Parents and teenagers want a first camera drone that can be flown in a living room. The product is a palm-sized camera quadcopter with lit ring guards round its rotors. It flies from our existing 2.4 GHz handset and sends live video to a phone by Wi-Fi. Beginners bump into walls, catch curtains in the rotors and lose track of which way the aircraft faces. So it should hold its place above a patterned floor, warn of obstacles ahead and on both sides, and be easy to see in a dim room. The pilot aims the camera before take-off. The battery is charged from USB, and a spare can be swapped in between flights.

It is used indoors and in still air outdoors, dry, at 0 to 35 °C.

We are a consumer-products maker with a tool room, plastics, metalworking and finishing shops, electronics assembly, and the usual regional suppliers of catalogue parts and subcontract work.

| Item | Target or limit |
|---|---|
| Volume | 200,000 a year |
| Factory cost, with battery, without handset | US$12 at most |
| Size, at any camera angle | 160 wide, 140 long, 55 mm high at most |
| Take-off mass | 70 g at most |
| Supply | 3.7 V nominal, 15.5 W at most in hover |
| Hover on one charge | 0.09 h (5.4 min) |
| Full thrust over weight | 1.4 charged, 1.15 at the end of a flight |
| Flat wall against the side | at least 5 mm from any blade |
| Camera aim | level to at least 60° down, stays as set |
| Jammed rotor | power off within 0.5 s |
| Fall | 1 m onto a wooden floor, flies again |
| Battery change | by hand, no tools |
| Control and picture | 40 m in the open |

**Design reasoning**

**What the numbers ask for**

Hover sets the motors and the battery. A fall sets the airframe: 60 g from 1 m brings 0.060 × 9.81 × 1 = 0.6 J, usually onto one guard. The cost aim speaks against any motor beyond the four rotors' own, and against slides in large moulds.

**Four rings round a narrow body**

The battery, board and camera need a body about 32 mm wide. It must not cover the rotors, so the left and right guard bores have to stand 34 mm apart. With 49 mm bores the rotors are 83 mm apart across the aircraft. A square layout with that pitch would be 83 + 59.6 = 142.6 mm long, over the 140 mm limit. I therefore close up front and rear to 58.6 mm, where the 59.6 mm rims just run into each other and brace one another.

The camera could hang under the belly. The stack of battery, board and button is 34.5 mm high, from the belly at 6.5 mm to the button at 41 mm. A 20.6 mm camera pod below it makes 55.1 mm before any ground clearance, so the pod goes in the nose.

The 11 g cell sits 23 mm behind the middle (253 g mm). It balances the 3.5 g pod 49.5 mm ahead (173 g mm) and the lighter pieces in the nose.

**Lift from four small brushed motors**

Brushless motors would last longer, but each needs a three-phase controller. A brushed coreless motor needs one transistor and a diode, and the cost aim decides for it. I buy 7 × 16 mm cans with 1 mm shafts and press the propellers straight on.

The 44 mm propeller is estimated to give 25 g at 33,000 rpm for 1.15 mN m. Hover needs 59 / 4 = 14.8 g:

- speed: 33,000 × √(14.8 / 25) = 25,400 rpm
- torque: 1.15 × 14.8 / 25 = 0.68 mN m, against 0.8 rated
- voltage: 3.7 × 25,400 / 55,000 + 1.15 A × 0.75 Ω = 2.6 V
- heat: 1.15² × 0.75 = 1 W a motor

Windows in each motor cap and vents at the foot of each cup let air run down the can.

With lamps, radio and video the cell gives about 4 A, or 15 W. For 0.09 h that is 0.36 Ah, 80 % of a 450 mAh cell. Full throttle takes an estimated 7.7 A, inside the battery plug's 9 A.

**One frame that takes the knocks**

Guards, spokes, motor cups, deck and chin are one moulding. Separate guards would add joints exactly where the aircraft hits the wall. The frame is polypropylene: it bends where ABS might crack, and it fills 0.7 mm walls. The cups are also the landing legs.

At this volume injection moulding suits every rigid plastic piece; the icon film and the foam pads are die cut. To keep slides out of the frame's large mould, every opening faces up or down, or has faces leaning 3° on which the mould halves shut. Only the battery door needs slides, one on each side.

Each can is pushed between crush ribs 6.9 mm across and stands on ledges. A snap-on cap stops it rising if the warm ribs relax.

**Light that shows the whole ring**

Moulding the frame itself in clear plastic would show wiring and motors. Instead one flexible lamp strip a side stands in the channels of both guards, shining up into a colourless polypropylene cover. One cover spans the front and rear guards of a side. But for its gate lug it is the same fore and aft, so a half turn makes it fit the other side and one mould serves both.

Blue all round wouldn't tell a beginner which way the aircraft faces. So the lamps are blue in the front guards and red in the rear ones, and the rear motor caps are red too. This makes the left and right strips differ, though each would fit the other side, so they are printed L and R.

The shell and nose cover are 1 mm ABS, which is stiffer and keeps the long roof in shape.

**A camera set by thumb**

A tilt servo would cost money and mass for a setting made before take-off. The pod turns on two 3 mm trunnions in forks of the frame, with a 1 mm O-ring squeezed 0.3 mm on each side. Even if the pod's centre of mass lay 10 mm off the pivot, its moment would be 0.0035 × 9.81 × 10 = 0.34 mN m. I estimate the friction at 4 mN m.

The frame's sill stops the pod at both ends. Its edge lies 7.2 mm behind and 10.3 mm below the pivot, so the pod's flat underside meets it at 2 × atan(7.2 / 10.3) = 70°.

**Sensing and protection**

A downward camera and a barometer hold the place and height. Three infrared emitters, left, right and ahead, fire in turn. One receiver hears the echo, and the emitter that is on tells the side.

All current passes one shunt. The controller shortens the motor pulses above 9 A, and cuts all four motors when a jam has lasted 0.2 s.

**Plugs that fit one kind of socket**

Motor leads leave each cup by a slot, run under the one wide spoke and are soldered at the board's edges. The video plug has 1.5 mm pitch, the chin plug five poles and the two side plugs four, so none fits another kind's socket. The side plugs share one pin order. Both aerials are wires ending under the plastic roof.

**Building it and opening it**

1. Motors, caps, lamp strips and sensors go into the frame from above, then the video module and flight board.
2. The motor leads are soldered and the plugs pushed in.
3. The finished pod drops into its forks, and the nose cover closes them.
4. The shell holds the nose cover's feet down. The diffusers follow.
5. Fifteen screws from below hold shell and diffusers. The same 1.4 × 4 mm screw is used in all 23 places.
6. The propellers are pressed on, and the door slides on with the cell in it.

To change the battery, the user presses the latch, slides the door back 4.2 mm, lowers it, pulls the plug and unclips the cell. For service the fifteen screws come out from below, with the door off, since it covers the one at the tail. Shell and diffusers then lift off past the propellers, since the 24.5 mm bore radius clears the 21.8 mm blade tips by 2.7 mm.

**Check against the brief**

- Volume: moulds, dies and catalogue parts suit it, but 200,000 a year isn't shown until cavities and cycle times are worked out.
- Cost: not costed; the parts list has to be priced against US$12 before release. Brushed motors, hand tilt, a frame mould without slides, one diffuser for both sides and one screw size serve it.
- Size: met, within 160 × 140 × 55 mm. It is 142.6 mm wide, about 49.5 mm high, and about 123 mm long with the pod tipped to its farthest reach.
- Mass: met on an estimate of 60 g against 70; the flight sums above use 59 g. That is 15 % over the 52 g I budgeted, and it costs thrust and time.
- Supply and hover time: 3.7 V is met; 15 W and 5.4 min on 80 % of the charge are to be tested.
- Thrust: to be tested. I estimate 1.6 charged and 1.3 at 3.6 V.
- Wall: met. The rim's radius is 29.8 mm and the blade tip's 21.8, which leaves 8 mm against 5.
- Camera aim: met, with 70° against 60°; the hold is to be tested.
- Jammed rotor: set to 0.2 s, to be tested. The cut needs 2 A extra, which a jam can't draw below 2 × 0.75 = 1.5 V; low throttle needs a lower threshold.
- Fall: to be tested.
- Battery change: met, by hand.
- Control and picture at 40 m: to be tested, as are the obstacle warning, the hold above the floor and the lamps in a dim room.
- USB charging: outside the aircraft, on a lead that isn't in the model yet and must be chosen.
- 0 to 35 °C: to be tested; the frame needs a polypropylene grade that stays tough at 0 °C.

Some weak spots remain. The rings are open above and below, so fingers and curtains can reach the blades. Grilles that stop a finger would add mass and choke the air, and hover has only 0.5 W in hand, so none is drawn. The hazard stays open: a light grille has to be worked out before release, or the buyer asked whether open rings will do; that answer isn't in yet. The propellers sit deep enough to keep the tips' leading edges 0.65 mm below the rim; 1 mm higher, they would stand 0.35 mm over it, in the way of a hand that brushes across the ring. The icon film on the roof is printed in white with a warning to keep fingers, hair and eyes away from the rotors, and the guide has to repeat it. Brushes wear, and their life has to be tested. The thrust margin at the end of a flight is thin, and no flight figure has been measured on a stand. If one falls short there, the frame and covers must lose mass.

design.py (build123d, millimetres) builds the pieces and their assembly, and ends with product, the parts list, where each made piece names the folder of its shop programs. Its other words: bodies: what moves as one, the first standing still; joins: how the copies of a body hold; joints: a tree, each at 0 in the pose drawn; after: joints that move first; holds_by: the pair that keeps a setting, or hand, or load; flexible: thin and springy; stops: copies that meet at the end of a range; followers: pushed along until they touch; cables: drawn only; order: each copy with the way it comes from, and how far; show: about six seconds of the product at work; limbs: a latch, tab or flap that bends as part of its piece; yearly: how many are made in a year; spec: the ratings, loads, sizes and flows of such a product; drives: what moves each axis; balances: it walks, flies, swims or balances. Part 1 of 2:

FILE: design.py
"""Palm-sized camera quadcopter with lit ring guards. The nose points to -y; +x is the aircraft's left."""
import math
from functools import cache

from build123d import *


WALL = 1  # covers, in ABS
THIN = 0.7  # frame, guards, door, caps and propellers, in PP
DRAFT = 1
SHUT_OFF = 3  # lean of the edges and faces along which a mould's halves shut on each other
SEAM = 0.1  # gap between neighbouring covers

# Rotors and guards
ROTOR_X, ROTOR_Y = 41.5, 29.3
BORE_R, RIM_R, RIM_EDGE = 24.5, 29.8, 0.6
DECK_Z, SKIRT_Z, SEAM_Z, CREST_Z = 22.6, 25.6, 28.9, 30.2
FLOOR_Z = DECK_Z + THIN
TROUGH = [(26.2, DECK_Z), (28.3, 24.8), (29.65, SEAM_Z)]  # the guard's outer wall: radius, height
WEB_X, SPLIT_X, LUG_Y = 52, 22.5, 47
# Wing fairing, in sections about a rotor: angle from the web toward the fuselage, width of the bell mouth, outer radius
FAIRING = [(0, 4.1, 29.6), (9, 4.5, 30.6), (18, 5.4, 32.2), (27, 6.4, 34.8), (36, 7.2, 38.2), (45, 7, 40), (54, 5.8, 37.2), (63, 4.4, 33.6),
           (72, 3.3, 31.4), (81, 2.7, 30.2), (90, 2.5, 29.9), (99, 2.7, 30.2), (108, 3.3, 31.2), (117, 3.9, 33), (126, 4.1, 35)]
FAIRING_RISE, FAIRING_COVE, FAIRING_ROOT = 3.2, 1.6, 16

# Fuselage, in sections: y, x and z of the roof's crease, crown of the roof, half width at the seam
ROOF = [(-62, 11.4, 46.9, 1.0, 16.2), (-50, 11.6, 47.6, 1.2, 16.2), (-38, 11.7, 47.9, 1.4, 16.2), (-26, 11.7, 47.6, 1.6, 16.2), (-13, 11.6, 46.6, 1.8, 16.2),
        (0, 11.5, 44.9, 1.7, 16.2), (12, 11.3, 43, 1.6, 16.1), (24, 11, 40.7, 1.6, 16), (36, 10.6, 38.1, 1.5, 15.9), (48, 10, 35.2, 1.4, 15.6), (60, 9.2, 32, 1.2, 15.2)]
SIDE_BULGE = 0.9
TAIL = [(15.9, 45), (14.4, 51.5), (8.4, 56)]  # corners of the tail, in plan
TAIL_SLOPE = [22, 38, 47]  # lean of its facets above the seam
NOSE_SEAM_Y, NOSE_FOOT_Z = -13, 26.4
NOTCH_X, NOTCH_Y = 9.9, -39.6
CHEEK = [(11.3, -59.4), (12.8, -55), (15.7, NOSE_SEAM_Y)]  # in plan, at CHEEK_Z
CHEEK_Z, CHEEK_BROW, CHEEK_SOLID_Z, CHEEK_RAKE = 34, 7.5, 42, 0.35
CHEEK_BEVEL_Z, CHEEK_BEVEL_R = 45, 5  # where the flat of the cheek ends above, and its corner
CHEEK_SLIT = [(-48.3, 20), (-46.6, 20), (-47.3, 33.5), (-47.6, 33.5)]  # ahead of the guard's lug, seen from the side; both edges lean for the mould
NOSE_ARCH = [(-36.4, 20), (-18.8, 20), (-19.4, 30.2), (-35.8, 30.2)]  # under the fairings; it lets the video module's warm air out to the guards
CHEEK_TOE = [(-58.8, 29.6), (-57.2, 26.2), (-54.5, 26.8), (-47.3, 25)]
TAB_X, TAB_L, SLIT, TONGUE_Z = 4.5, 2.8, 0.5, 45.65
EARS, EAR_D, EAR_T, EAR_PIN = [(15.6, -39.2), (17.4, -16)], 3.7, 1.3, 1.2  # the nose cover's feet
EAR_TRIM_R, SOCKET_TRIM_R = 26.2, 26.7  # about a rotor: these feet and the shell's screw sockets end here, clear of the shell's leaning skirt
ICON_AT, ICON_PITCH, ICON_W, ICON_L, ICON_T, ICON_RIM = (0, 6.5, 45.6), -9.5, 10.6, 15.8, 0.25, 1.2
# Shell and diffuser are each gated on a lug that hangs under their seam, where the vestige stands free
GATE_LUG_W, GATE_LUG_Z, SHELL_GATE_Y, DIFFUSER_GATE_Y = 3.2, 28.7, -3.4, 3.4
BUTTON_Y, BUTTON_TOP, BUTTON_PITCH, BUTTON_D, BUTTON_PLAY, COLLAR_Z = 31, 41, -12, 5.2, 0.25, 38
BUTTON_FLOAT = 0.3  # between flange and collar, so that the shell never holds the switch pressed
BUTTON_FLANGE_Z = COLLAR_Z - BUTTON_FLOAT

# Belly
BELLY_Z, BELLY_X, BELLY_EDGE, BELLY_SEAM_Y = 6.5, 14.1, 2.2, -8.3
CHIN_Y, CHIN_SLOPE, CHIN_TAPER_Y, CHIN_TAPER = -21, 35, -30, 10
RECESS_X, RECESS_Y, RECESS_Z, AIR_SLOT_W, AIR_SLOT_L = 10.4, -22.5, 18.5, 4, 1.1
TAIL_RAKE = [10, 16, 20]  # lean of the tail's facets below the deck
HOOKS_Y, HOOK_POST, HOOK_L, HOOK_H, DOOR_TRAVEL, DOOR_PLAY, SLOT_FLARE = (0, 33.7), 2.5, 3.5, 2, 4.2, 0.2, 0.3
GUIDES_Y, GUIDE = (-2.8, 29), [(12, 23), (15, 23), (15, DECK_Z), (14.7, 19.6), (13.2, 17), (12.4, 17)]  # fins that lead the door to its slots
LATCH_X, LATCH_ROOT, LATCH_SLIT, LATCH_SINK, DISH_X, DISH_Y = 3.6, 2.5, 0.8, 0.5, 6, 5.5
LATCH_T, LATCH_NOSE, LIP_H, BARB, LATCH_STOP_X, LATCH_STOP_Z = 1.9, 3.2, 1.1, 0.8, 5.5, 10.6
LATCH_LIFT = 5.5  # degrees
CRADLE_H, CRADLE_LEG, CRADLE_PLAY, CLIP_L, CLIP_GRIP, CLIP_BEAD = 7.5, 3.5, 0.3, 6, 0.03, 0.25  # round the cell
VENTS, VENT_Y, VENT_Z, VENT_PITCH, VENT_W, VENT_L = 5, -4, 16.8, 2.1, 1, 4.4
GRIP_Y, GRIP_L = 42, 13
DECK_WINDOWS = [(0, -0.8, 22, 6), (0, -3.7, 13, 4.8), (0, 46.5, 7.6, 4), (0, 8, 26, 8), (0, 37.8, 13, 9)]  # x, y, width, length
DECK_WINDOWS += [(s * x, *rest) for s in (1, -1) for x, *rest in [(7.9, 23, 7.8, 17.6), (9, 20.9, 10, 13.4), (10.6, 39.9, 5.2, 4.8), (9.1, 47.4, 6.6, 6)]]

# Screws: 1.4 mm thread-forming with a flat end, so that two diameters of full thread lie in each boss
SCREW_D, SCREW_L, SCREW_PITCH, SCREW_LEAD, HEAD_D, HEAD_H, PILOT_D, CLEAR_D, WELL_D = 1.4, 4, 0.45, 0.3, 2.7, 0.8, 1.1, 1.6, 2.9
BOSS_D, SHELL_BOSS_D, BOSS_PLAY, SHELL_PLAY, SOCKET_WALL = 2.7, 3.4, 0.2, 0.4, 0.5
BOSS_Z, SEAT_Z, JOINT_Z, SOCKET_Z = 24, 24.8, 25.6, 27
BOSS_R, GUARD_BOSSES, LUG_BOSS = 27.9, (-49, -150), 121  # angles as for FAIRING
WEB_BOSS_X, TAIL_BOSS_Y = 32, 51.5

# Motor cups, spokes and caps
MOTOR_D, MOTOR_L, MOTOR_Z, SHAFT_D, SHAFT_L = 7, 16, 22.4, 1, 5
MOTOR_GRIP, CAP_GAP = 0.1, 0.15  # the cap stands clear of the cup when it is pushed onto the can
CUP_R, CUP_TOP, CUP_WAIST, CUP_BORE, FOOT_D = 5.1, 19.6, 15.6, 4.1, 3.8
SPOKE_W, SPOKE_WIDE, WIRE_WAY, WIDE_SPOKE = 1.3, 3.5, 1.7, 30
SPOKE = [(4.5, 14.4), (4.5, 17.1), (BORE_R + 0.4, 23.8), (26, 23), (26, DECK_Z), (BORE_R, 21.8)]  # side view: radius, height
WIRE_HOLE = (26.3, 29.5)
CUP_VENT_W, CUP_VENT_Z = 2.2, 8.5
CUP_FLATS = [(4.15, SPOKE[1][1] - THIN), (4, CUP_VENT_Z), (4, CUP_VENT_Z)]  # in the cup: radius and height at the top of the lead slot and of each vent
CAP_TOP, CAP_HOLE, CAP_WINDOW, LOOP_W, LOOP_LEG, LOOP_Z, LOOP_BARB = 23.3, 3.6, 2.8, 5, 1, 14.3, 0.5
LOOP_PLAY = 0.2  # under the cup's barbs, so that the loops catch over the longest can
LOOP_BAR_Z = CUP_WAIST - LOOP_PLAY

# Propellers. Blade sections: radius, leading edge, trailing edge, height of the leading edge, blade angle, thickness
HUB_D, HUB_Z, HUB_DOME, STEM_D, STEM_Z, HUB_BORE = 7.4, 25.8, 28.9, 2.6, 23.9, 0.97
BLADE = [(3.1, 1.4, -1.4, 29.1, 42, 1.3), (7, 2.5, -2.9, 29.4, 31, 1.2), (11, 3.1, -4, 29.6, 24, 1.1), (15, 3, -3.5, 29.7, 20, 1), (18.5, 2.4, -2.4, 29.6, 17, 0.85), (21.7, 1.4, -1.3, 29.4, 15, 0.6)]  # all below the rim at CREST_Z
BLADE_EDGE, CAMBER = 0.3, 0.06  # so that the mould fills

# Camera pod, about its pivot
PIVOT_Y, PIVOT_Z, TILT = -49.5, 35.4, 70
POD_X, POD_Z, POD_FLAT, POD_SIDE = 9.6, 10.3, 6.2, 6.6
POD_BACK, POD_BROW, POD_FACE, POD_FRONT = 7.2, -7.1, -9, -10.8
BEZEL_D, RING_D, GLASS_D, LENS_D, GLASS_T = 18.4, 15.9, 13.7, 4.2, 1
PEG_D, PEG_L, PEG_HOLE, RING_PEG_X, GLASS_PEG_X = 0.8, 0.6, 1.3, 7.45, -6.2  # ring and window are gated on a peg, which stands free in a hole of the pod
TRUNNION_D, TRUNNION_X, FORK_X, FORK_Y, FORK_GAP, FORK_PLAY = 3, 11.7, 10.1, -38.6, 0.35, 0.2
CORD, SQUEEZE = 1, 0.3  # of the O-rings between pod and forks, which keep the tilt
SILL_Y, SILL_Z = PIVOT_Y + POD_BACK, PIVOT_Z - POD_Z
POD_SCREWS = [(-5.2, 6.2), (5.2, -6.2)]
CAMERA_W, CAMERA_T, CAMERA_BARREL, CAMERA_PLAY, CAMERA_POCKET = 8, 3, 2, 0.08, 2.4

# Electrics
BOARD_W, BOARD_L, BOARD_T, BOARD_Y, BOARD_Z = 22, 49, 0.8, 12, 26.4
BOARD_TOP = BOARD_Z + BOARD_T
BOARD_HOLES, BOARD_HOLE_D = [(x, y) for x in (-8.6, 8.6) for y in (-6.1, 34.1)], 1.7
*BOARD_SCREWS, BOARD_PIN = BOARD_HOLES  # a pin in the fourth hole places the board
BRACE_X, BRACE_Y, BRACE_END_Y, BRACE_Z = 16.2, -7, -13.5, 26  # ribs from the board's front posts to the chin's walls
VIDEO_W, VIDEO_L, VIDEO_Y, VIDEO_Z = 20, 20, -28, 25.2
VIDEO_SCREWS, VIDEO_RESTS = [(7.8, -35.5), (-7.8, -24.8)], [(-7.8, -36.6), (7.8, -24.8)]
EYE_AT, EYE_W, EYE_T, EYE_D = (-4.2, -31), 6, 3, 2.4  # downward camera
RECEIVER_AT, RECEIVER_Z, LAMP_D, FLANGE_D, FLANGE_T, LEG_PITCH = (-7.3, -17.2), 11.9, 5, 5.8, 1, 1.27
RECEIVER_SCREW = (RECEIVER_AT[0] + FLANGE_D / 2 + 1, RECEIVER_AT[1])  # its head holds the flange down
EMITTER_X, EMITTER_Z, EMITTER_L, EMITTER_D = 41, 26.2, 7, 5.4
FRONT_EMITTER_X, FRONT_EMITTER_Z = 4.5, 12  # it looks forward out of the chin's recess
FRONT_EMITTER_Y = RECESS_Y + THIN + EMITTER_L + 0.25
STRIP_R, STRIP_T, STRIP_H, STRIP_TURN_X, STRIP_BEND, STRIP_END, LAMP_STEP = 25.6, 0.2, 2.7, 29.5, 3.5, -228, 20
STRIP_RIBS, STRIP_KEEPERS = (-30, -70, -110, -190, -210), (-10, -90, -170)  # angles as for FAIRING
CELL_W, CELL_L, CELL_T, CELL_Y = 20, 35, 9, 23

SIDES = (1, -1)
UP = (Align.CENTER, Align.CENTER, Align.MIN)
DOWN = (Align.CENTER, Align.CENTER, Align.MAX)
LEAN, SHUT_LEAN = (math.tan(math.radians(angle)) for angle in (DRAFT, SHUT_OFF))


def block(x0, x1, y0, y1, z0, z1):
    return Solid.make_box(x1 - x0, y1 - y0, z1 - z0, Plane((x0, y0, z0)))


def post(x, y, d, root, tip):
    """A drafted round post, d across at its tip."""
    way = 1 if tip > root else -1
    return Solid.make_cone(d / 2 + abs(tip - root) * LEAN * 0.7, d / 2, abs(tip - root), Plane((x, y, root), z_dir=(0, 0, way)))


def rod(x, y, d, z0, z1):
    return Solid.make_cylinder(d / 2, z1 - z0, Plane((x, y, z0)))


def rib(x0, x1, y0, y1, root, tip, lean=LEAN * 0.7):
    """A drafted block, with these sizes at its tip."""
    more = abs(tip - root) * lean
    return Solid.make_loft([Wire.make_polygon([(x0 - m, y0 - m, z), (x1 + m, y0 - m, z), (x1 + m, y1 + m, z), (x0 - m, y1 + m, z)]) for m, z in ((more, root), (0, tip))], True)


def both_sides(shape):
    return [shape, shape.mirror(Plane.YZ)]


def four_ways(shape):
    """From the rear left corner to all four."""
    return both_sides(shape) + both_sides(shape.mirror(Plane.XZ))


def on_guard(radius, angle):
    """A place about the rear left rotor; the angle runs from the web toward the fuselage."""
    return ROTOR_X - radius * math.sin(math.radians(angle)), ROTOR_Y - radius * math.cos(math.radians(angle))


def guard_plane(angle):
    """A radial plane of the rear left guard: x is the radius, y the height."""
    way = Vector(*on_guard(1, angle)) - Vector(ROTOR_X, ROTOR_Y)
    return Plane((ROTOR_X, ROTOR_Y, 0), x_dir=way, z_dir=way.cross(Vector(0, 0, 1)))


GUARD_AXIS = Axis((ROTOR_X, ROTOR_Y, 0), (0, 0, -1))
ROTORS = [(ROTOR_X, -ROTOR_Y), (-ROTOR_X, -ROTOR_Y), (-ROTOR_X, ROTOR_Y), (ROTOR_X, ROTOR_Y)]
DIFFUSER_SCREWS = [(x, s * y) for x, y in (on_guard(BOSS_R, a) for a in GUARD_BOSSES) for s in SIDES] + [(WEB_BOSS_X, 0)]
SHELL_SCREWS = [(s * x, t * y) for x, y in [on_guard(BOSS_R, LUG_BOSS)] for s in SIDES for t in SIDES] + [(0, TAIL_BOSS_Y)]
FRAME_SCREWS = [(s * x, y) for s in SIDES for x, y in DIFFUSER_SCREWS] + SHELL_SCREWS


def facet(a, b, z, lean):
    """The plane over the plan line a to b at height z, facing to its right, and leaning in by so many degrees as it rises."""
    out = Vector(b[1] - a[1], a[0] - b[0]).normalized()
    return Vector(*a, z), out * math.cos(math.radians(lean)) + Vector(0, 0, math.sin(math.radians(lean)))


def faceted(facets, inset, z0, z1):
    """The body inside these planes and their mirror images."""
    body = block(-80, 80, -80, 80, z0, z1)
    for point, normal in facets:
        for s in SIDES[:1 + (abs(normal.X) > 1e-9)]:
            p = point - normal * inset
            body = body.split(Plane((s * p.X, p.Y, p.Z), z_dir=(s * normal.X, normal.Y, normal.Z)), Keep.BOTTOM)
    return body


TAIL_LINES = list(zip(TAIL, TAIL[1:] + [(0, TAIL[-1][1])]))


# ---------------------------------------------------------------- upper skin

def wing_height(radius, angle):
    """The fairing's crest: it rises toward the fuselage, most at the web, and dies out at the lugs."""
    x, y = on_guard(radius, angle)
    u = (ROTOR_X - x) / (ROTOR_X - FAIRING_ROOT)
    run_out = min(max((FAIRING[-1][0] - angle) / 45, 0), 1)
    along = (0.42 + 0.45 * math.exp(-(y / 19) ** 2)) * run_out ** 2 * (3 - 2 * run_out)
    return CREST_Z + (FAIRING_RISE * u ** 2 + FAIRING_COVE * min(u, 1.25) ** 8) * along


def wing_point(radius, angle, inset):
    """A point of the crest, or of the face that lies inset under it, and the way that the crest runs there."""
    way = Vector(0.02, wing_height(radius + 0.01, angle) - wing_height(radius - 0.01, angle)).normalized()
    return Vector(radius + way.Y * inset, wing_height(radius, angle) - way.X * inset), way


def bell_mouth(angle, width, inset):
    lip = Vector(BORE_R + inset, SKIRT_Z)
    crest, way = wing_point(BORE_R + width, angle, inset)
    return Edge.make_bezier(lip, lip + Vector(0.02, 0.5) * (crest.Y - SKIRT_Z), crest - way * 0.55 * (crest.X - lip.X), crest), crest


def closed(edges, *corners):
    return Wire([*edges, *(Edge.make_line(a, b) for a, b in zip(corners, corners[1:]))])


@cache
def guard_top(inset):
    """The rear left guard's top with its fairing, solid from below; with an inset, the room under it."""
    lip, foot = (BORE_R + inset, SKIRT_Z), SKIRT_Z - 2
    sections = []
    for angle, width, outer in FAIRING:
        mouth, crest = bell_mouth(angle, width, inset)
        points = [wing_point(BORE_R + width + (outer - BORE_R - width) * k / 5, angle, inset)[0] for k in range(6)]
        sections.append(guard_plane(angle) * closed([mouth, Edge.make_spline(points, parameters=list(range(6)))], points[-1], (points[-1].X, foot), (lip[0], foot), lip))
    end = [facet((1, LUG_Y), (0, LUG_Y), SEAM_Z, DRAFT), facet((1, LUG_Y), (0, LUG_Y), CREST_Z - 0.75, 42)]
    fairing = Solid.make_loft(sections) & (faceted(end, inset, 0, 60) & block(0, 80, 0, 80, 0, 60))
    mouth, crest = bell_mouth(0, FAIRING[0][1], inset)
    rim, edge = RIM_R - inset, RIM_EDGE - inset
    if edge > 0:
        corner = [Edge.make_line(crest, (rim - edge, crest.Y)), Edge.make_tangent_arc((rim - edge, crest.Y), (1, 0), (rim, crest.Y - edge))]
    else:
        corner = [Edge.make_line(crest, (rim, crest.Y))]
    profile = closed([mouth, *corner], corner[-1] @ 1, (rim, foot), (lip[0], foot), lip)
    ring = Solid.revolve(Face(guard_plane(0) * profile), FAIRING[-1][0] - 360, GUARD_AXIS) & block(0, 80, 0, 80, 0, 60)
    web = block(ROTOR_X, WEB_X - inset, 0, 2.4, foot, crest.Y) - rod(ROTOR_X, ROTOR_Y, 2 * crest.X, 0, 60) - rod(WEB_X + 0.9, 0, 3 + 2 * inset, 0, 60)
    return fairing.fuse(ring, web)


@cache
def fuselage(inset):
    """Roof and flanks from nose to tail, solid from below; with an inset, the room in it."""
    sections = []
    for y, x, z, crown, half in ROOF:
        x, z, half = x - 0.85 * inset, z - 0.85 * inset, half - inset
        foot = 20 - inset
        flank = [(half, y, SEAM_Z), ((half + x) / 2 + SIDE_BULGE * (z - SEAM_Z) / 18 + 0.05 - 0.2 * inset, y, (SEAM_Z + z) / 2), (x, y, z)]
        other = [(-a, b, c) for a, b, c in flank[::-1]]
        roof = [flank[-1], (0, y, z + crown - 0.18 * inset), other[0]]
        arcs = [Edge.make_spline(points, parameters=[0, 1, 2]) for points in (flank, roof, other)]
        sections.append(closed(arcs, other[-1], (-half - 0.15, y, foot), (half + 0.15, y, foot), flank[0]))
    return Solid.make_loft(sections)


def cheek_facets():
    return [facet(a, b, CHEEK_Z, DRAFT) for a, b in zip(CHEEK, CHEEK[1:])]


@cache
def shell_body(inset):
    """Fuselage behind the nose seam, with the four fairings."""
    tail = faceted([facet(a, b, SEAM_Z, lean) for (a, b), lean in zip(TAIL_LINES, TAIL_SLOPE)], inset, 0, 60)
    plan = faceted([facet(a, b, SEAM_Z, -DRAFT) for a, b in TAIL_LINES], inset - 0.05, 0, 60)
    reach = SPLIT_X + 1 + inset
    wings = four_ways(guard_top(inset) & block(0, reach, -1, 80, 0, 60))
    return (fuselage(inset) & tail & plan & block(-80, 80, NOSE_SEAM_Y - 2 - inset, 80, 0, 60)).fuse(*wings)


def under_seam():
    """All below the covers' edges: the seam outside, the skirts in the guards."""
    return block(-90, 90, -90, 90, 0, SEAM_Z).cut(*(rod(x, y, 2 * (BORE_R + 2.6), SKIRT_Z, 40) for x, y in ROTORS))


def boss_d(place):
    return SHELL_BOSS_D if place in SHELL_SCREWS else BOSS_D


def boss_play(place):
    """The diffusers' rings bend to their sockets; the stiff shell needs more room."""
    return SHELL_PLAY if place in SHELL_SCREWS else BOSS_PLAY


def screw_bosses(places, top):
    return [post(*place, boss_d(place), top, JOINT_Z) for place in places]


def pilots(places):
    return [rod(x, y, PILOT_D, JOINT_Z - 1, SEAT_Z + SCREW_L + 0.5) for x, y in places]


def gate_lug(x, y):
    return block(x, x + WALL, y - GATE_LUG_W / 2, y + GATE_LUG_W / 2, GATE_LUG_Z, 33)


ICON_PLANE = Plane(Location(ICON_AT, (ICON_PITCH, 0, 0)))


def nose_opening():
    """The room that the nose cover takes from the shell."""
    return faceted(cheek_facets()[1:], -SEAM, 0, 60) & block(-30, 30, -70, NOSE_SEAM_Y, 0, 60)


def make_upper_shell():
    with BuildPart() as shell:
        add(shell_body(0))
        add(shell_body(WALL), mode=Mode.SUBTRACT)
        add(under_seam(), mode=Mode.SUBTRACT)
        add(block(-SPLIT_X + SEAM, SPLIT_X - SEAM, -80, 80, 0, 60), mode=Mode.INTERSECT)
        add(nose_opening(), mode=Mode.SUBTRACT)
        add(block(-16.3, 16.3, -18, NOSE_SEAM_Y, 34, 60), mode=Mode.SUBTRACT)
        # Screw bosses, the pegs that hold the nose cover's feet down, the button's collar and the barometer foam's seat
        inside = screw_bosses(SHELL_SCREWS, 36) + [post(s * x, y, 2, 36, NOSE_FOOT_Z + EAR_T) for x, y in EARS for s in SIDES]
        inside.append(post(0, BUTTON_Y, BUTTON_D + 2 * (BUTTON_PLAY + WALL), 43, COLLAR_Z))
        inside.append(post(*BAROMETER_AT, FOAM_SEAT_D, 43, FOAM_SEAT_Z) - post(*BAROMETER_AT, FOAM_SEAT_D - 2 * WALL - 0.2, FOAM_SEAT_Z - 1, 44))
        inside.append(gate_lug(SPLIT_X - SEAM - WALL, SHELL_GATE_Y))
        add([feature & shell_body(WALL / 2) for feature in inside])
        add(pilots(SHELL_SCREWS), mode=Mode.SUBTRACT)
        # Plinth and recess of the icon window
        with BuildSketch(ICON_PLANE.offset(-0.65)):
            RectangleRounded(ICON_W + 2 * ICON_RIM + 0.6, ICON_L + 2 * ICON_RIM + 0.6, 1.8)
        extrude(amount=0.65 + ICON_T, taper=25)
        with BuildSketch(ICON_PLANE):
            RectangleRounded(ICON_W + 2 * SEAM, ICON_L + 2 * SEAM, 0.7)
        extrude(amount=1, taper=-12, mode=Mode.SUBTRACT)
        # Button hole, with a slot for its key
        add(rod(0, BUTTON_Y, BUTTON_D + 2 * BUTTON_PLAY, 36, 44), mode=Mode.SUBTRACT)
        add(block(-0.7, 0.7, BUTTON_Y - 4.5, BUTTON_Y, 36, COLLAR_Z + 1.4), mode=Mode.SUBTRACT)
    return shell.part


@cache
def diffuser_body(inset):
    rear = guard_top(inset) & block(SPLIT_X - 1 - inset, 80, -1, 80, 0, 60)
    return rear.fuse(rear.mirror(Plane.XZ))


def emitter_room():
    return Solid.make_cylinder(EMITTER_D / 2 + 0.1, EMITTER_L, Plane((EMITTER_X, 0, EMITTER_Z), z_dir=(1, 0, 0)))


def strip_keeper(angle):
    """A rib in the diffuser that keeps the lamp strip down on its floor."""
    foot = FLOOR_Z + STRIP_H + SEAM
    return radial([(BORE_R, foot), (STRIP_R + 0.4, foot), (STRIP_R + 0.5, 32), (BORE_R, 32)], angle, THIN, -1)


def make_diffuser():
    """The clear top of the two guards of one side."""
    with BuildPart() as diffuser:
        add(diffuser_body(0))
        add(diffuser_body(THIN), mode=Mode.SUBTRACT)
        add(under_seam(), mode=Mode.SUBTRACT)
        add(block(SPLIT_X, 80, -80, 80, 0, 60), mode=Mode.INTERSECT)
        keeper = block(EMITTER_X + 3, EMITTER_X + 3 + THIN, -2, 2, EMITTER_Z + EMITTER_D / 2 - 0.8, 32) - emitter_room()  # lies on the infrared emitter
        stops = [stop for angle in STRIP_KEEPERS for stop in (strip_keeper(angle), strip_keeper(angle).mirror(Plane.XZ))]
        add([feature & diffuser_body(THIN / 2) for feature in (*screw_bosses(DIFFUSER_SCREWS, 32), keeper, *stops, gate_lug(SPLIT_X, DIFFUSER_GATE_Y))])
        add(pilots(DIFFUSER_SCREWS), mode=Mode.SUBTRACT)
    return diffuser.part


def cheek_side():
    """The nose cover seen from the side."""
    front, top = CHEEK[0][1], ROOF[1][2] + 0.3
    with BuildPart() as side:
        with BuildSketch(Plane.YZ):
            with BuildLine():
                Polyline((front + CHEEK_BROW + 5, 55), (0, 55), (0, NOSE_FOOT_Z), (CHEEK_TOE[-1][0], NOSE_FOOT_Z), *CHEEK_TOE[:0:-1])
                ThreePointArc(CHEEK_TOE[1], CHEEK_TOE[0], (front, CHEEK_Z))
                Line((front, CHEEK_Z), (front + CHEEK_RAKE, top - CHEEK_BROW))
                TangentArc((front + CHEEK_RAKE, top - CHEEK_BROW), (front + CHEEK_BROW - 1, top - 0.1), tangent=(CHEEK_RAKE, top - CHEEK_BROW - CHEEK_Z))
                Polyline((front + CHEEK_BROW - 1, top - 0.1), (front + CHEEK_BROW + 5, top + 1.1), (front + CHEEK_BROW + 5, 55))
            make_face()
        extrude(amount=20, both=True)
    return side.part


def cheek_bevel(inset):
    """What the bevel round the brow takes from the left cheek."""
    (x0, y0), (x1, y1) = CHEEK[:2]
    outlines = []
    for share in (-0.4, 1.4):
        x, front = x0 + share * (x1 - x0) - inset, y0 + share * (y1 - y0) - 0.6
        top, radius = CHEEK_BEVEL_Z + (1 - share) * (y1 - y0), CHEEK_BEVEL_R + (1 - share) * (y1 - y0)
        corner = Edge.make_tangent_arc((x, front, top - radius), (0, 0, 1), (x, front + radius, top))
        outlines.append(closed([corner], corner @ 1, (x, front + radius, 60), (x, -70, 60), (x, -70, top - radius), corner @ 0))
    return Solid.make_loft(outlines, True)


@cache
def nose_body(inset):
    body = fuselage(inset) & faceted(cheek_facets(), inset, 10, 60) & block(-30, 30, -70, NOSE_SEAM_Y + 4 + inset, 0, 60)
    return body.cut(*both_sides(cheek_bevel(inset)))


def flank_openings():
    return [Solid.extrude(Face(Wire.make_polygon([(-20, y, z) for y, z in outline])), (40, 0, 0)) for outline in (CHEEK_SLIT, NOSE_ARCH)]


def notch(half):
    with BuildPart() as opening:
        with BuildSketch(Plane.XY.offset(50)):
            with Locations((0, NOTCH_Y - 15)):
                RectangleRounded(2 * half, 30, 0.8)
        extrude(amount=-30, taper=-0.6)
    return opening.part


def make_nose_cover():
    rear = NOSE_SEAM_Y - 2 * SEAM
    cheeks = [rib(0, 20, -70, NOTCH_Y - 1.2, 55, CHEEK_SOLID_Z), rib(0, 20, -70, CHEEK[1][1] - 1, 55, 10)]
    keeper = rib(POD_X + CORD + 0.2, 20, PIVOT_Y - 0.6, PIVOT_Y + 0.6, 55, PIVOT_Z + (TRUNNION_D + FORK_PLAY) / 2)  # closes the fork over the pod's trunnion
    with BuildPart() as nose:
        add(nose_body(0))
        add(nose_body(WALL).cut(*(s for solid in (*cheeks, keeper) for s in both_sides(solid))), mode=Mode.SUBTRACT)
        add(cheek_side(), mode=Mode.INTERSECT)
        add(block(-30, 30, rear, 0, 0, 60), mode=Mode.SUBTRACT)
        add([notch(NOTCH_X), *flank_openings()], mode=Mode.SUBTRACT)
        # The tongue between the two slits goes under the shell
        add(block(-3, 3, rear - 1.3, rear, TONGUE_Z, TONGUE_Z + 2.2))
        add(block(-3, 3, rear, rear + 1.6, TONGUE_Z, TONGUE_Z + 1.3))
        add(both_sides(block(TAB_X - SLIT / 2, TAB_X + SLIT / 2, rear - TAB_L, 0, 44, 52)), mode=Mode.SUBTRACT)
        # Four feet, each on a pin of the frame
        with BuildSketch(Plane.XY.offset(NOSE_FOOT_Z)):
            for x, y in EARS:
                with Locations((x, y), (-x, y)):
                    Circle(EAR_D / 2)
                with Locations((x - 1.2, y), (1.2 - x, y)):
                    Rectangle(1.6, EAR_D - 0.3)
                with Locations((x, y), (-x, y)):
                    Circle(EAR_PIN / 2 + 0.15, mode=Mode.SUBTRACT)
            with Locations(*ROTORS[:2]):
                Circle(EAR_TRIM_R, mode=Mode.SUBTRACT)
        extrude(amount=EAR_T)
    return nose.part


# ---------------------------------------------------------------- lower frame and door

@cache
def belly(inset):
    """Chin and battery bay as one body; it runs up through the deck."""
    half = TAIL[0][0]
    lean = -math.degrees(math.atan2(half - BELLY_X, DECK_Z - BELLY_Z))
    facets = [facet((half, 0), (half, 1), DECK_Z, lean), facet((0, CHIN_Y), (1, CHIN_Y), BELLY_Z, CHIN_SLOPE - 90), facet((0, SILL_Y), (1, SILL_Y), DECK_Z, -DRAFT),
              facet((half - math.tan(math.radians(CHIN_TAPER)), CHIN_TAPER_Y - 1), (half, CHIN_TAPER_Y), DECK_Z, lean)]
    facets += [facet(a, b, DECK_Z, -rake) for (a, b), rake in zip(TAIL_LINES, TAIL_RAKE)]
    body = faceted(facets, inset, BELLY_Z + inset, DECK_Z + 0.4 + 2 * inset)
    keel = [e for e in body.edges() if e.bounding_box().max.Z < BELLY_Z + inset + 0.01 and e.bounding_box().max.Y > CHIN_Y + 2]
    return body.fillet(BELLY_EDGE - inset, keel)


def belly_seam(shift):
    """All ahead of the seam between chin and door."""
    return faceted([facet((1, BELLY_SEAM_Y + shift), (0, BELLY_SEAM_Y + shift), DECK_Z, -DRAFT)], 0, 0, 40)


def bay_front(shift):
    """All ahead of the bay's front wall. It leans back from the edge of the chin's floor, and the mould's halves shut on its face."""
    y = BELLY_SEAM_Y - (DECK_Z - DOOR_FLOOR) * LEAN + shift
    return faceted([facet((1, y), (0, y), DOOR_FLOOR, -SHUT_OFF)], 0, 0, 40)


def recess(grow):
    return rib(-RECESS_X - grow, RECESS_X + grow, -50, RECESS_Y + grow, 2, RECESS_Z + grow)


@cache
def trough(inset):
    """Guards, webs and deck as one dish; with an inset, the room in it."""
    (r0, z0), (r1, z1), (r2, z2) = TROUGH
    top = z2 + (inset > 0)
    wall = Edge.make_three_point_arc((r0 - 0.4 * inset, z0 + inset), (r1 - 0.85 * inset, z1 + 0.52 * inset), (r2 - inset, z2))
    corners = [wall @ 1, *([(r2 - inset, top)] if inset else []), (0, top), (0, z0 + inset), wall @ 0]
    bowl = Solid.revolve(Face(guard_plane(90) * closed([wall], *corners)), 360, GUARD_AXIS)
    web = faceted([facet((WEB_X - 0.7, 0), (WEB_X - 0.7, 1), SEAM_Z, -8), facet((1, 15), (0, 15), SEAM_Z, 0), facet((0, -15), (1, -15), SEAM_Z, 0)], inset, z0 + inset, top)
    middle = faceted([facet((19, 0), (19, 1), SEAM_Z, -DRAFT), facet((1, LUG_Y), (0, LUG_Y), SEAM_Z, -26), facet((0, -LUG_Y), (1, -LUG_Y), SEAM_Z, -26)], inset, z0 + inset, top)
    tail = faceted([facet(a, b, DECK_Z, -DRAFT) for a, b in TAIL_LINES] + [facet((0, 40), (1, 40), DECK_Z, 0)], inset, z0 + inset, top)
    return middle.fuse(web, tail, block(-26, 26, -24, 24, z0 + inset, top), *four_ways(bowl))


def cup_outline(inset):
    """Half section of a motor cup and its foot."""
    foot = FOOT_D / 2 - inset
    heel = Edge.make_three_point_arc((foot + 0.5 * inset, 1 + inset), (3.9 - 0.7 * inset, 1.9 + 0.7 * inset), (4.85 - inset, 4.2))
    sole = [(0, 1 + inset)] if inset else [(0, 0), (foot - 0.5, 0), (foot - 0.1, 0.35)]
    return closed([heel], heel @ 1, *([] if inset else [(CUP_R, CUP_WAIST)]), (CUP_R - inset - 0.05, CUP_TOP + inset), (0, CUP_TOP + inset), *sole, heel @ 0)


def cup_body(inset):
    return Solid.revolve(Face(guard_plane(0) * cup_outline(inset)), 360, GUARD_AXIS)


def cup_room():
    """The inside of a cup. Behind the lead slot and each vent it has a leaning flat, on which the mould's halves shut."""
    room = cup_body(THIN)
    for k, place in enumerate(CUP_FLATS):
        room = room.split(Plane(guard_plane(WIDE_SPOKE + 120 * k).location * Plane(place, z_dir=(1, -SHUT_LEAN, 0)).location), Keep.BOTTOM)
    return room


def radial(points, angle, width, drafted=0):
    """A side view, laid along a radius of the rear left guard. It has this width at its top, and more (drafted 1) or less (-1) below."""
    top = max(z for _, z in points)
    sides = [Wire.make_polygon([(r, z, s * (width / 2 + drafted * (top - z) * LEAN * 0.6)) for r, z in points]) for s in SIDES]
    return guard_plane(angle) * Solid.make_loft(sides, True)


def wire_way():
    """The slot up the cup and the channel under the wide spoke, open downward."""
    under = SPOKE[1][1] - THIN
    return radial([(2.6, -1), (2.6, 3.4), (3.2, 3.4), (3.2, under), (4.6, under), (23.4, DECK_Z), (WIRE_HOLE[0], DECK_Z), (WIRE_HOLE[0], FLOOR_Z + 0.5), (WIRE_HOLE[1], FLOOR_Z + 0.5), (WIRE_HOLE[1], -1)], WIDE_SPOKE, WIRE_WAY, 1)


def cup_vent(angle):
    """The rotor's wash comes in at the cap's windows, runs down the can and leaves here."""
    return radial([(2.6, -1), (2.6, 3.4), (3.2, 3.4), (3.2, CUP_VENT_Z), (6, CUP_VENT_Z), (6, -1)], angle, CUP_VENT_W, 1)


def strip_rib(angle):
    """The lamp strip springs out against it, and stands between it and the guard's inner wall."""
    face, top = STRIP_R + STRIP_T / 2 + 0.05, FLOOR_Z + STRIP_H + 0.5
    return radial([(face, DECK_Z + 0.4), (face, top - 0.9), (face + 0.6, top), (28.8, top), (28, 25), (26.1, DECK_Z + 0.4)], angle, THIN, 1)


@cache
def motor_mount():
    """Three spokes and the cup of the rear left rotor."""
    spokes = [WIDE_SPOKE + 120 * k for k in range(3)]
    seat, grip = MOTOR_Z - MOTOR_L, (MOTOR_D - MOTOR_GRIP) / 2
    with BuildPart() as mount:
        add(cup_body(0))
        add([radial(SPOKE, angle, SPOKE_WIDE if angle == WIDE_SPOKE else SPOKE_W) for angle in spokes])
        add([radial([(4.6, CUP_WAIST), (CUP_R + 0.1 + LOOP_BARB, CUP_WAIST), (CUP_R + 0.1 + LOOP_BARB, CUP_WAIST + 0.6), (4.6, CUP_WAIST + 2.8)], angle + 60, LOOP_W - 2 * LOOP_LEG - 0.4) for angle in spokes])
        add([cup_room(), *map(cup_vent, spokes[1:])], mode=Mode.SUBTRACT)
        # Crush ribs with a lead-in, and the ledges that the can stands on
        crush = [(2.65, 1.7), (2.75, seat), (grip, seat), (grip, CUP_TOP - 1.5), (4.5, CUP_TOP - 0.2), (4.4, 4), (3.5, 2.2)]
        ledge = [*crush[:2], (4.4, seat), *crush[-2:]]
        add([radial(outline, angle + 60, width, 1) for outline, width in ((crush, 0.6), (ledge, 1.1)) for angle in spokes])
    return mount.part


def fork():
    """One of the two arms that carry the pod. It stands in the chin, and a web ties it to the screw socket beside it."""
    top, half, face = PIVOT_Z + TRUNNION_D / 2 - 0.3, (TRUNNION_D + FORK_PLAY) / 2, POD_X + CORD - SQUEEZE
    lug_x, lug_y = on_guard(BOSS_R, LUG_BOSS)
    with BuildPart() as arm:
        with BuildSketch(Plane.YZ.offset(FORK_X - 1)):
            with BuildLine():
                Polyline((FORK_Y, RECESS_Z), (FORK_Y - 0.2, 28), (PIVOT_Y + 4.2, top), (PIVOT_Y - 2.9, top), (PIVOT_Y - 3, PIVOT_Z - 2), (-LUG_Y + 0.9, 25.5), (-LUG_Y + 2.4, DECK_Z + 0.2),
                         (SILL_Y + THIN / 2, DECK_Z + 0.2), (SILL_Y + THIN / 2, RECESS_Z), close=True)
            make_face()
            with Locations((PIVOT_Y, PIVOT_Z)):
                Circle(half, mode=Mode.SUBTRACT)
                Rectangle(2 * half, 3, align=(Align.CENTER, Align.MIN), mode=Mode.SUBTRACT)
            with Locations((PIVOT_Y, top)):
                RegularPolygon(half + 0.4, 4, mode=Mode.SUBTRACT)  # lead-in
        extrude(amount=5)
        add(rib(face, 20, -60, -30, RECESS_Z - 1, top), mode=Mode.INTERSECT)
        add(faceted(cheek_facets()[1:], WALL + FORK_GAP, 0, 60), mode=Mode.INTERSECT)
        split(bisect_by=Plane((face, 0, top - 0.6), z_dir=(2, 0, -1)))  # lead-in for the O-ring
        add(block(0, 20, -60, 0, 0, DECK_Z + 0.1) - belly(THIN / 2), mode=Mode.SUBTRACT)
        add(rib(face + 1, lug_x - 2, -lug_y - 0.5, -lug_y + 0.5, DECK_Z + 0.4, NOSE_FOOT_Z - 0.2))
    return arm.part


def front_window():
    """The front emitter looks out at its foot; above that, air passes up to the video module."""
    return rib(FRONT_EMITTER_X - AIR_SLOT_W / 2, FRONT_EMITTER_X + AIR_SLOT_W / 2, RECESS_Y - AIR_SLOT_L, RECESS_Y + THIN + 0.3, RECESS_Z + 1, FRONT_EMITTER_Z - AIR_SLOT_W / 2, SHUT_LEAN)


def front_cradle():
    """The front emitter snaps in between two horns, and a stop behind it keeps it in its window."""
    x, y, z, half = FRONT_EMITTER_X, FRONT_EMITTER_Y, FRONT_EMITTER_Z, EMITTER_D / 2
    with BuildPart() as cradle:
        add(rib(x - half - THIN, x + half + THIN, y - 3.5, y - 2.5, BELLY_Z + 0.4, z + 2))
        with BuildSketch(Plane.XZ):
            with Locations((x, z)):
                Circle(half)
                Rectangle(EMITTER_D - 0.5, 3, align=(Align.CENTER, Align.MIN))
        extrude(amount=20, mode=Mode.SUBTRACT)
        add(rib(x - 1.5, x + 1.5, y + 0.1, y + 0.1 + THIN, BELLY_Z + 0.4, z - 0.8))
    return cradle.part


def hook_slot(y):
    """Flared from below."""
    x0, x1, y1 = HOOK_X - THIN / 2 - 0.2, HOOK_X + THIN / 2 + 0.2, y + HOOK_POST + DOOR_TRAVEL
    levels = [(SLOT_FLARE, DECK_Z), (0, DECK_Z + SLOT_FLARE), (0, FLOOR_Z + 0.5)]
    return Solid.make_loft([Wire.make_polygon([(x0 - m, y, z), (x1 + m, y, z), (x1 + m, y1 + m, z), (x0 - m, y1 + m, z)]) for m, z in levels], True)


def door_guide(y):
    return Solid.make_loft([Wire.make_polygon([(x, y + s * (THIN / 2 + (z - GUIDE[-1][1]) * LEAN * 0.7), z) for x, z in GUIDE]) for s in SIDES], True)


def board_brace():
    """It carries the battery plug's push and pull from a front post of the board into the chin's wall."""
    with BuildPart() as brace:
        add(rib(BOARD_PIN[0], BRACE_X, BRACE_Y - WALL / 2, BRACE_Y + WALL / 2, DECK_Z + 0.4, BRACE_Z))
        add(rib(BRACE_X - THIN, BRACE_X, BRACE_END_Y, BRACE_Y, DECK_Z + 0.4, BRACE_Z))
        split(bisect_by=Plane((0, BRACE_END_Y, FLOOR_Z), z_dir=(0, 1, -2)))
    return brace.part


HOOK_X, DOOR_TOP, DOOR_FLOOR = TAIL[0][0] - THIN / 2, DECK_Z - SEAM, BELLY_Z + THIN

def make_lower_frame():
    floor = RECESS_Z + THIN
    with BuildPart() as frame:
        # The dish with its screw bosses, and the chin under it
        add(trough(0))
        add([post(x, y, boss_d((x, y)) + boss_play((x, y)) + 2 * SOCKET_WALL, SEAM_Z, BOSS_Z) for x, y in FRAME_SCREWS])
        add((belly(0) & belly_seam(0)) - recess(0))
        add(trough(THIN), mode=Mode.SUBTRACT)
        # Front wall of the bay; it ends the latch's lift
        with BuildSketch(Plane.XZ):
            Polygon((-LATCH_STOP_X, DECK_Z), (-2, LATCH_STOP_Z), (2, LATCH_STOP_Z), (LATCH_STOP_X, DECK_Z), align=None)
        add(extrude(amount=12, mode=Mode.PRIVATE) & bay_front(0.05 + THIN))
        add((belly(THIN) & bay_front(0.05)) - recess(THIN), mode=Mode.SUBTRACT)
        add(block(-5, 5, BELLY_SEAM_Y - 1.1, BELLY_SEAM_Y - 0.3, BELLY_Z + 0.4, DOOR_FLOOR + LIP_H))  # the door's latch catches here
        # Inner walls of the guards, spokes and cups
        add([rod(x, y, 2 * (BORE_R + THIN), DECK_Z, SKIRT_Z) for x, y in ROTORS])
        add([rod(x, y, 2 * BORE_R, DECK_Z - 0.2, 40) for x, y in ROTORS], mode=Mode.SUBTRACT)
        add(four_ways(motor_mount()))
        add(four_ways(wire_way()), mode=Mode.SUBTRACT)
        add([placed for angle in STRIP_RIBS for placed in four_ways(strip_rib(angle))])
        # Opening for pod and cheeks, sill and forks
        add(block(-FORK_X, FORK_X, -60, SILL_Y, DECK_Z - 2, 40), mode=Mode.SUBTRACT)
        add(faceted(cheek_facets()[1:], -2 * SEAM, NOSE_FOOT_Z - SEAM, 40) & block(-20, 20, -60, -44, 0, 50), mode=Mode.SUBTRACT)
        add(block(-FORK_X - 0.5, FORK_X + 0.5, SILL_Y, SILL_Y + THIN, DECK_Z + 0.2, SILL_Z))
        add(both_sides(fork()))
        # Screw sockets
        add([post(x, y, boss_d((x, y)) + boss_play((x, y)) - 0.1 + 2 * SOCKET_WALL, DECK_Z, SOCKET_Z) & trough(THIN / 2) for x, y in FRAME_SCREWS])
        for x, y in FRAME_SCREWS:
            play = boss_play((x, y))
            add([post(x, y, HEAD_D + play, 20, SEAT_Z), rod(x, y, boss_d((x, y)) + play, JOINT_Z, 30), rod(x, y, SCREW_D + play, 20, 30)], mode=Mode.SUBTRACT)
        add(four_ways(radial([(BORE_R + THIN, JOINT_Z), (SOCKET_TRIM_R, JOINT_Z), (SOCKET_TRIM_R + 0.05, SEAM_Z), (BORE_R + THIN, SEAM_Z)], LUG_BOSS, 5)), mode=Mode.SUBTRACT)
        # Posts for the nose cover and the boards
        for x, y in EARS:
            add(both_sides(post(x, y, 2.2, DECK_Z + 0.4, NOSE_FOOT_Z)) + both_sides(rod(x, y, EAR_PIN, NOSE_FOOT_Z, NOSE_FOOT_Z + EAR_T - 0.2)))
        add([post(x, y, BOSS_D + 0.2, DECK_Z + 0.4, BOARD_Z) for x, y in BOARD_HOLES] + both_sides(board_brace()))
        add([post(x, y, PILOT_D - 0.05, BOARD_Z, DECK_Z) for x, y in BOARD_SCREWS], mode=Mode.SUBTRACT)
        add(post(*BOARD_PIN, BOARD_HOLE_D - 0.3, BOARD_Z, BOARD_TOP + 0.4))
        add([post(x, y, BOSS_D + 0.1, floor - 0.4, VIDEO_Z) for x, y in VIDEO_SCREWS] + [post(x, y, 1.4, floor - 0.4, VIDEO_Z) for x, y in VIDEO_RESTS])
        add([post(x, y, PILOT_D - 0.05, VIDEO_Z, VIDEO_Z - SCREW_L) for x, y in VIDEO_SCREWS], mode=Mode.SUBTRACT)
        # Ribs of the deck, at the tail and toward the guards
        add([block(-14, 14, 43, 43 + THIN, DECK_Z + 0.4, FLOOR_Z + 1.2)] + both_sides(block(4.6, 4.6 + THIN, 43.5, 54.8, DECK_Z + 0.4, FLOOR_Z + 1.2)))
        add(both_sides(block(12, 22.3, 12.6, 12.6 + THIN, DECK_Z + 0.4, FLOOR_Z + 1.2)))
        # Pocket of the downward camera, tube of the infrared receiver
        (x, y), half = EYE_AT, EYE_W / 2 + 0.1
        add(block(x - half - THIN, x + half + THIN, y - half - THIN, y + half + THIN, floor - 0.4, floor + 2.2))
        add([block(x - half, x + half, y - half, y + half, floor, 23), rod(x, y, EYE_D + 0.3, 17, 21)], mode=Mode.SUBTRACT)
        add([post(*RECEIVER_AT, LAMP_D + 0.3 + 2 * THIN, BELLY_Z + 0.4, RECEIVER_Z), post(*RECEIVER_SCREW, BOSS_D + 0.1, BELLY_Z + 0.4, RECEIVER_Z + FLANGE_T)])
        add(block(RECEIVER_AT[0], RECEIVER_SCREW[0] - 0.2, RECEIVER_AT[1] - 2, RECEIVER_AT[1] + 2, RECEIVER_Z, 15), mode=Mode.SUBTRACT)
        add([post(*RECEIVER_AT, LAMP_D + 0.15, RECEIVER_Z + 1, BELLY_Z - 0.5), post(*RECEIVER_SCREW, PILOT_D - 0.05, 15, RECEIVER_Z - SCREW_L)], mode=Mode.SUBTRACT)
        # Window and cradle of the front emitter
        add(front_window(), mode=Mode.SUBTRACT)
        add(front_cradle())
        # Cradles of the side emitters, and their windows in the ends of the webs
        for x in (EMITTER_X - THIN - 0.05, EMITTER_X + 1, EMITTER_X + EMITTER_L - 1.6, EMITTER_X + EMITTER_L + 0.05):
            add(both_sides(block(x, x + THIN, -2.6, 2.6, DECK_Z + 0.4, EMITTER_Z - (1 if 0 < x - EMITTER_X < EMITTER_L else 2))))
        add(both_sides(emitter_room()), mode=Mode.SUBTRACT)
        add(both_sides(rib(WEB_X - 3, WEB_X + 1, -1.1, 1.1, 30, EMITTER_Z - 1.2)), mode=Mode.SUBTRACT)
        # Guides and slots for the door, the window over the battery socket, and windows under the board that air the cell
        add([guide for y in GUIDES_Y for guide in both_sides(door_guide(y))])
        add([slot for y in HOOKS_Y for slot in both_sides(hook_slot(y))], mode=Mode.SUBTRACT)
        with BuildSketch(Plane.XY.offset(DECK_Z)):
            for x, y, width, length in DECK_WINDOWS:
                with Locations((x, y)):
                    RectangleRounded(width, length, 1)
        extrude(amount=THIN, mode=Mode.SUBTRACT)
    return frame.part


CELL_END, POUCH_END = CELL_Y - CELL_L / 2 - 2, CELL_Y - CELL_L / 2 + 2  # the protection board lies between them
CLIP_X, CLIP_Z = CELL_W / 2 - CLIP_GRIP, DOOR_FLOOR + CELL_T - 1.25


def hook(y):
    """It passes up through the deck and slides forward over it; its top is tapered, to find the slot."""
    tip, top = y - HOOK_L + SEAM, FLOOR_Z + HOOK_H
    with BuildPart() as part:
        with BuildSketch(Plane.YZ.offset(HOOK_X - THIN / 2)):
            with BuildLine():
                Polyline((y, DOOR_TOP), (y + HOOK_POST, DOOR_TOP), (y + HOOK_POST, top - 0.7), (y + HOOK_POST - 0.7, top), (tip + 0.7, top), (tip, top - 0.7),
                         (tip, FLOOR_Z + 0.6), (tip + 0.9, FLOOR_Z + DOOR_PLAY), (y, FLOOR_Z + DOOR_PLAY), close=True)
            make_face()
        extrude(amount=THIN)
        for s in SIDES:
            split(bisect_by=Plane((HOOK_X + s * THIN / 2, 0, top - 0.5), z_dir=(-4 * s, 0, -1)))
    return part.part


def cell_clip():
    """A sprung jaw on the cell's side, whose bead snaps over its shoulder."""
    back, top = CLIP_X + THIN, CLIP_Z + 1.2
    outline = [(CLIP_X - 0.07, DOOR_FLOOR - 0.1), (back + 0.1, DOOR_FLOOR - 0.1), (back, top), (CLIP_X + 0.1, top), (CLIP_X - CLIP_BEAD, CLIP_Z + 0.3), (CLIP_X - CLIP_BEAD, CLIP_Z), (CLIP_X, CLIP_Z - 0.5)]
    return Solid.make_loft([Wire.make_polygon([(x, CELL_Y + s * (CLIP_L / 2 + (top - z) * LEAN), z) for x, z in outline]) for s in SIDES], True)


def make_battery_door():
    front = BELLY_SEAM_Y + 2 * SEAM
    catch, tongue = DOOR_FLOOR + LIP_H + SEAM, BELLY_Z + LATCH_SINK
    side, root = CELL_W / 2 + CRADLE_PLAY, DOOR_FLOOR - 0.1
    with BuildPart() as door:
        add(belly(0))
        add(belly(THIN), mode=Mode.SUBTRACT)
        # The latch lies in a dish, below the belly's face; behind it a thick root, which also stops the pouch
        with BuildSketch(Plane.XY.offset(root)):
            with Locations((0, DISH_Y + THIN - 10)):
                RectangleRounded(2 * (DISH_X + THIN), 20, 3)
        extrude(amount=tongue + THIN - root)
        add(block(-LATCH_X, LATCH_X, -12, LATCH_ROOT, root, tongue + LATCH_T))
        add(block(-20, 20, LATCH_ROOT, POUCH_END - SEAM, root, tongue + LATCH_T) & belly(THIN / 2))
        with BuildSketch(Plane.XY.offset(BELLY_Z)):
            with Locations((0, DISH_Y - 10)):
                RectangleRounded(2 * DISH_X, 20, 2.5)
        extrude(amount=LATCH_SINK, taper=60, mode=Mode.SUBTRACT)
        add([belly_seam(2 * SEAM), block(-30, 30, -30, 70, DOOR_TOP, 40)], mode=Mode.SUBTRACT)
        add([placed for y in HOOKS_Y for placed in both_sides(hook(y))])
        # Latch: a ribbed tongue of the floor, with a barb that drops behind the chin's lip
        add(both_sides(block(LATCH_X, LATCH_X + LATCH_SLIT, -12, LATCH_ROOT, 5, 9)), mode=Mode.SUBTRACT)
        with BuildSketch(Plane.YZ):
            with BuildLine():
                Polyline((front - 0.2, tongue), (front + 2, tongue), (front + 2, tongue + LATCH_T), (front + 0.6, catch + 1.05), (front - LATCH_NOSE + 0.7, catch + 0.9), (front - LATCH_NOSE, catch + 0.55),
                         (front - LATCH_NOSE, catch + 0.15), (front - 1.9, catch - SEAM - BARB), (front - 1.5, catch - SEAM - BARB), (front - 1.5, catch), (front - 0.2, catch), close=True)
            make_face()
        extrude(amount=LATCH_X - 0.8, both=True)
        with BuildSketch(Plane.XY.offset(tongue)):
            with Locations((0, front + 6.2)):
                with GridLocations(0, 3.4, 1, 3):
                    RectangleRounded(2 * LATCH_X - 1.4, 1.4, 0.6)
        extrude(amount=SEAM - LATCH_SINK)
        with BuildSketch(Plane.XY.offset(BELLY_Z)):
            with Locations((0, GRIP_Y)):
                RectangleRounded(GRIP_L, 1.4, 0.6)
        extrude(amount=-0.4)
        # Slanted vents in both flanks
        with BuildSketch(Plane.YZ):
            with Locations(*[(VENT_Y + k * VENT_PITCH, VENT_Z) for k in range(VENTS)]):
                SlotOverall(VENT_L, VENT_W, rotation=65)
        extrude(amount=20, both=True, mode=Mode.SUBTRACT)
        # Four corners, higher than the room over the cell, box it in, and two clips keep it in the door
        for end, way in ((CELL_END - CRADLE_PLAY, -1), (CELL_END + CELL_L + CRADLE_PLAY, 1)):
            across, along = sorted((end, end + way * THIN)), sorted((end - way * CRADLE_LEG, end + way * THIN))
            add(both_sides(rib(side - CRADLE_LEG, side + THIN, *across, root, DOOR_FLOOR + CRADLE_H).fuse(rib(side, side + THIN, *along, root, DOOR_FLOOR + CRADLE_H))))
        add(both_sides(cell_clip()))
    return door.part


# ---------------------------------------------------------------- rotors

CAP_FOOT = CUP_TOP + CAP_GAP


def loop_face(z):
    """How far the inside of a cap's loop lies from the axis. It leans, since the mould's halves shut on it between the legs."""
    return CUP_R - 0.08 + (CAP_FOOT - z) * SHUT_LEAN


def make_motor_cap():
    """Snaps over the cup and holds the can down on its ledges; its loops stand at 0, 120 and 240 degrees."""
    outer, inner = CUP_R - 0.1, CUP_R + 0.1
    with BuildPart() as cap:
        with BuildSketch(Plane.XZ):
            with BuildLine():
                Polyline((CUP_BORE + 0.1, CAP_FOOT), (outer, CAP_FOOT), (outer - 0.1, MOTOR_Z - 0.3), (3.8, CAP_TOP), (CAP_HOLE / 2, CAP_TOP), (CAP_HOLE / 2, MOTOR_Z),
                         (MOTOR_D / 2 - 0.2, MOTOR_Z), (CUP_BORE, MOTOR_Z - 0.7), close=True)
            make_face()
        revolve()
        with BuildPart(mode=Mode.PRIVATE) as loop:
            with BuildSketch(Plane.XZ):
                with BuildLine():
                    Polyline((loop_face(LOOP_Z), LOOP_Z), (inner + 0.9, LOOP_Z), (inner + 0.8, CUP_TOP + 0.4), (inner + 0.2, CUP_TOP + 1.1), (4.2, CUP_TOP + 1.2), (4.2, CAP_FOOT), (loop_face(CAP_FOOT), CAP_FOOT), close=True)
                make_face()
            extrude(amount=LOOP_W / 2, both=True)
            add(rib(3, 8, LOOP_LEG - LOOP_W / 2, LOOP_W / 2 - LOOP_LEG, 22, LOOP_BAR_Z), mode=Mode.SUBTRACT)
        with PolarLocations(0, 3):
            add(loop.part)
        with PolarLocations(4.6, 3, 60):
            with Locations((0, 0, CUP_TOP + 1.2)):
                Box(2.6, CAP_WINDOW, 3, align=UP, mode=Mode.SUBTRACT)
    return cap.part


def blade_line(row, side):
    """Leading edge, middle and trailing edge of a blade's upper (1) or lower (-1) face, or of its camber line (0)."""
    radius, lead, trail, height, angle, thick = row
    drop = (lead - trail) * math.tan(math.radians(angle))
    middle = height - drop / 2 + CAMBER * (lead - trail)
    return [Vector(radius, lead, height + side * BLADE_EDGE / 2), Vector(radius, (lead + trail) / 2, middle + side * thick / 2), Vector(radius, trail, height - drop + side * BLADE_EDGE / 2)]


def hub_body(inset):
    radius = HUB_D / 2 - inset
    dome = Edge.make_circle(radius, Plane((0, HUB_DOME, 0)), 0, 78)
    return Solid.revolve(Face(Plane.XZ * closed([dome], dome @ 1, (0, (dome @ 1).Y), (0, HUB_Z - inset), (radius + 0.06 * inset, HUB_Z - inset), dome @ 0)), 360, Axis.Z).rotate(Axis.Z, 90)


def make_propeller_anticlockwise():
    sections = []
    for row in BLADE:
        upper, lower = blade_line(row, 1), blade_line(row, -1)
        sections.append(Wire([Edge.make_spline(upper, parameters=[0, 1, 2]), Edge.make_line(upper[2], lower[2]), Edge.make_spline(lower[::-1], parameters=[0, 1, 2]), Edge.make_line(lower[0], upper[0])]))
    with BuildPart() as propeller:
        add(hub_body(0))
        with PolarLocations(0, 2):
            add(Solid.make_loft(sections))
        add(hub_body(THIN), mode=Mode.SUBTRACT)
        add(post(0, 0, STEM_D, HUB_DOME + 3, STEM_Z))
        add(rod(0, 0, HUB_BORE, STEM_Z, MOTOR_Z + SHAFT_L), mode=Mode.SUBTRACT)  # presses onto the 1 mm shaft until that meets its end
        with Locations((0, 0, STEM_Z)):
            Cone(HUB_BORE / 2 + 0.3, HUB_BORE / 2, 0.3, align=UP, mode=Mode.SUBTRACT)
    return propeller.part


def make_propeller_clockwise():
    with BuildPart() as propeller:
        add(mirror(make_propeller_anticlockwise(), Plane.XZ, mode=Mode.PRIVATE))
    return propeller.part


# ---------------------------------------------------------------- camera pod (origin on its pivot)

def pod_section(y, inset):
    x, z, flat, side = POD_X - inset, POD_Z - inset, POD_FLAT - 0.42 * inset, POD_SIDE - 0.42 * inset
    return Wire.make_polygon([(a, y, b) for a, b in [(x, side), (flat, z), (-flat, z), (-x, side), (-x, -side), (-flat, -z), (flat, -z), (x, -side)]])


def along_y(x, z, d, y0, y1, taper=0):
    plane = Plane((x, y0, z), z_dir=(0, 1, 0))
    return Solid.make_cone(d / 2, d / 2 - taper, y1 - y0, plane) if taper else Solid.make_cylinder(d / 2, y1 - y0, plane)


def pod_nose(inset):
    """The chamfer round the pod's face."""
    corner = math.hypot(POD_FLAT, POD_Z)
    outline = [(0, POD_FACE + inset + 0.05), (BEZEL_D / 2 - 0.3 - 0.3 * inset, POD_FACE + inset + 0.05), (corner + 0.1, POD_BROW + 1.25 * inset), (corner + 0.1, 12), (0, 12)]
    return Solid.revolve(Face(Wire.make_polygon(outline)), 360, Axis.Y)


GLASS_Y = POD_FRONT + 0.2  # outer face of window and ring
CAMERA_Y = POD_FACE + WALL + CAMERA_BARREL  # front of the camera's square body
POD_FLOOR = GLASS_Y + GLASS_T + WALL  # inner face of the wall behind them
POD_WELL, POD_FILLET = 1.2, 0.6


def camera_holder():
    """A square tower on the pod's floor, with a fillet round its foot."""
    with BuildPart() as holder:
        with BuildSketch(Plane.XZ.offset(-POD_FLOOR)):
            Circle(RING_D / 2)
        extrude(amount=WALL / 2)
        with BuildSketch(Plane.XZ.offset(-CAMERA_Y - CAMERA_POCKET)):
            RectangleRounded(CAMERA_W + 2 * WALL + 0.2, CAMERA_W + 2 * WALL + 0.2, WALL)
        extrude(amount=CAMERA_Y + CAMERA_POCKET - POD_FLOOR, taper=-DRAFT)
        fillet(holder.faces().filter_by(Plane.XZ).sort_by(Axis.Y)[1].inner_wires()[0].edges(), POD_FILLET)
    return holder.part
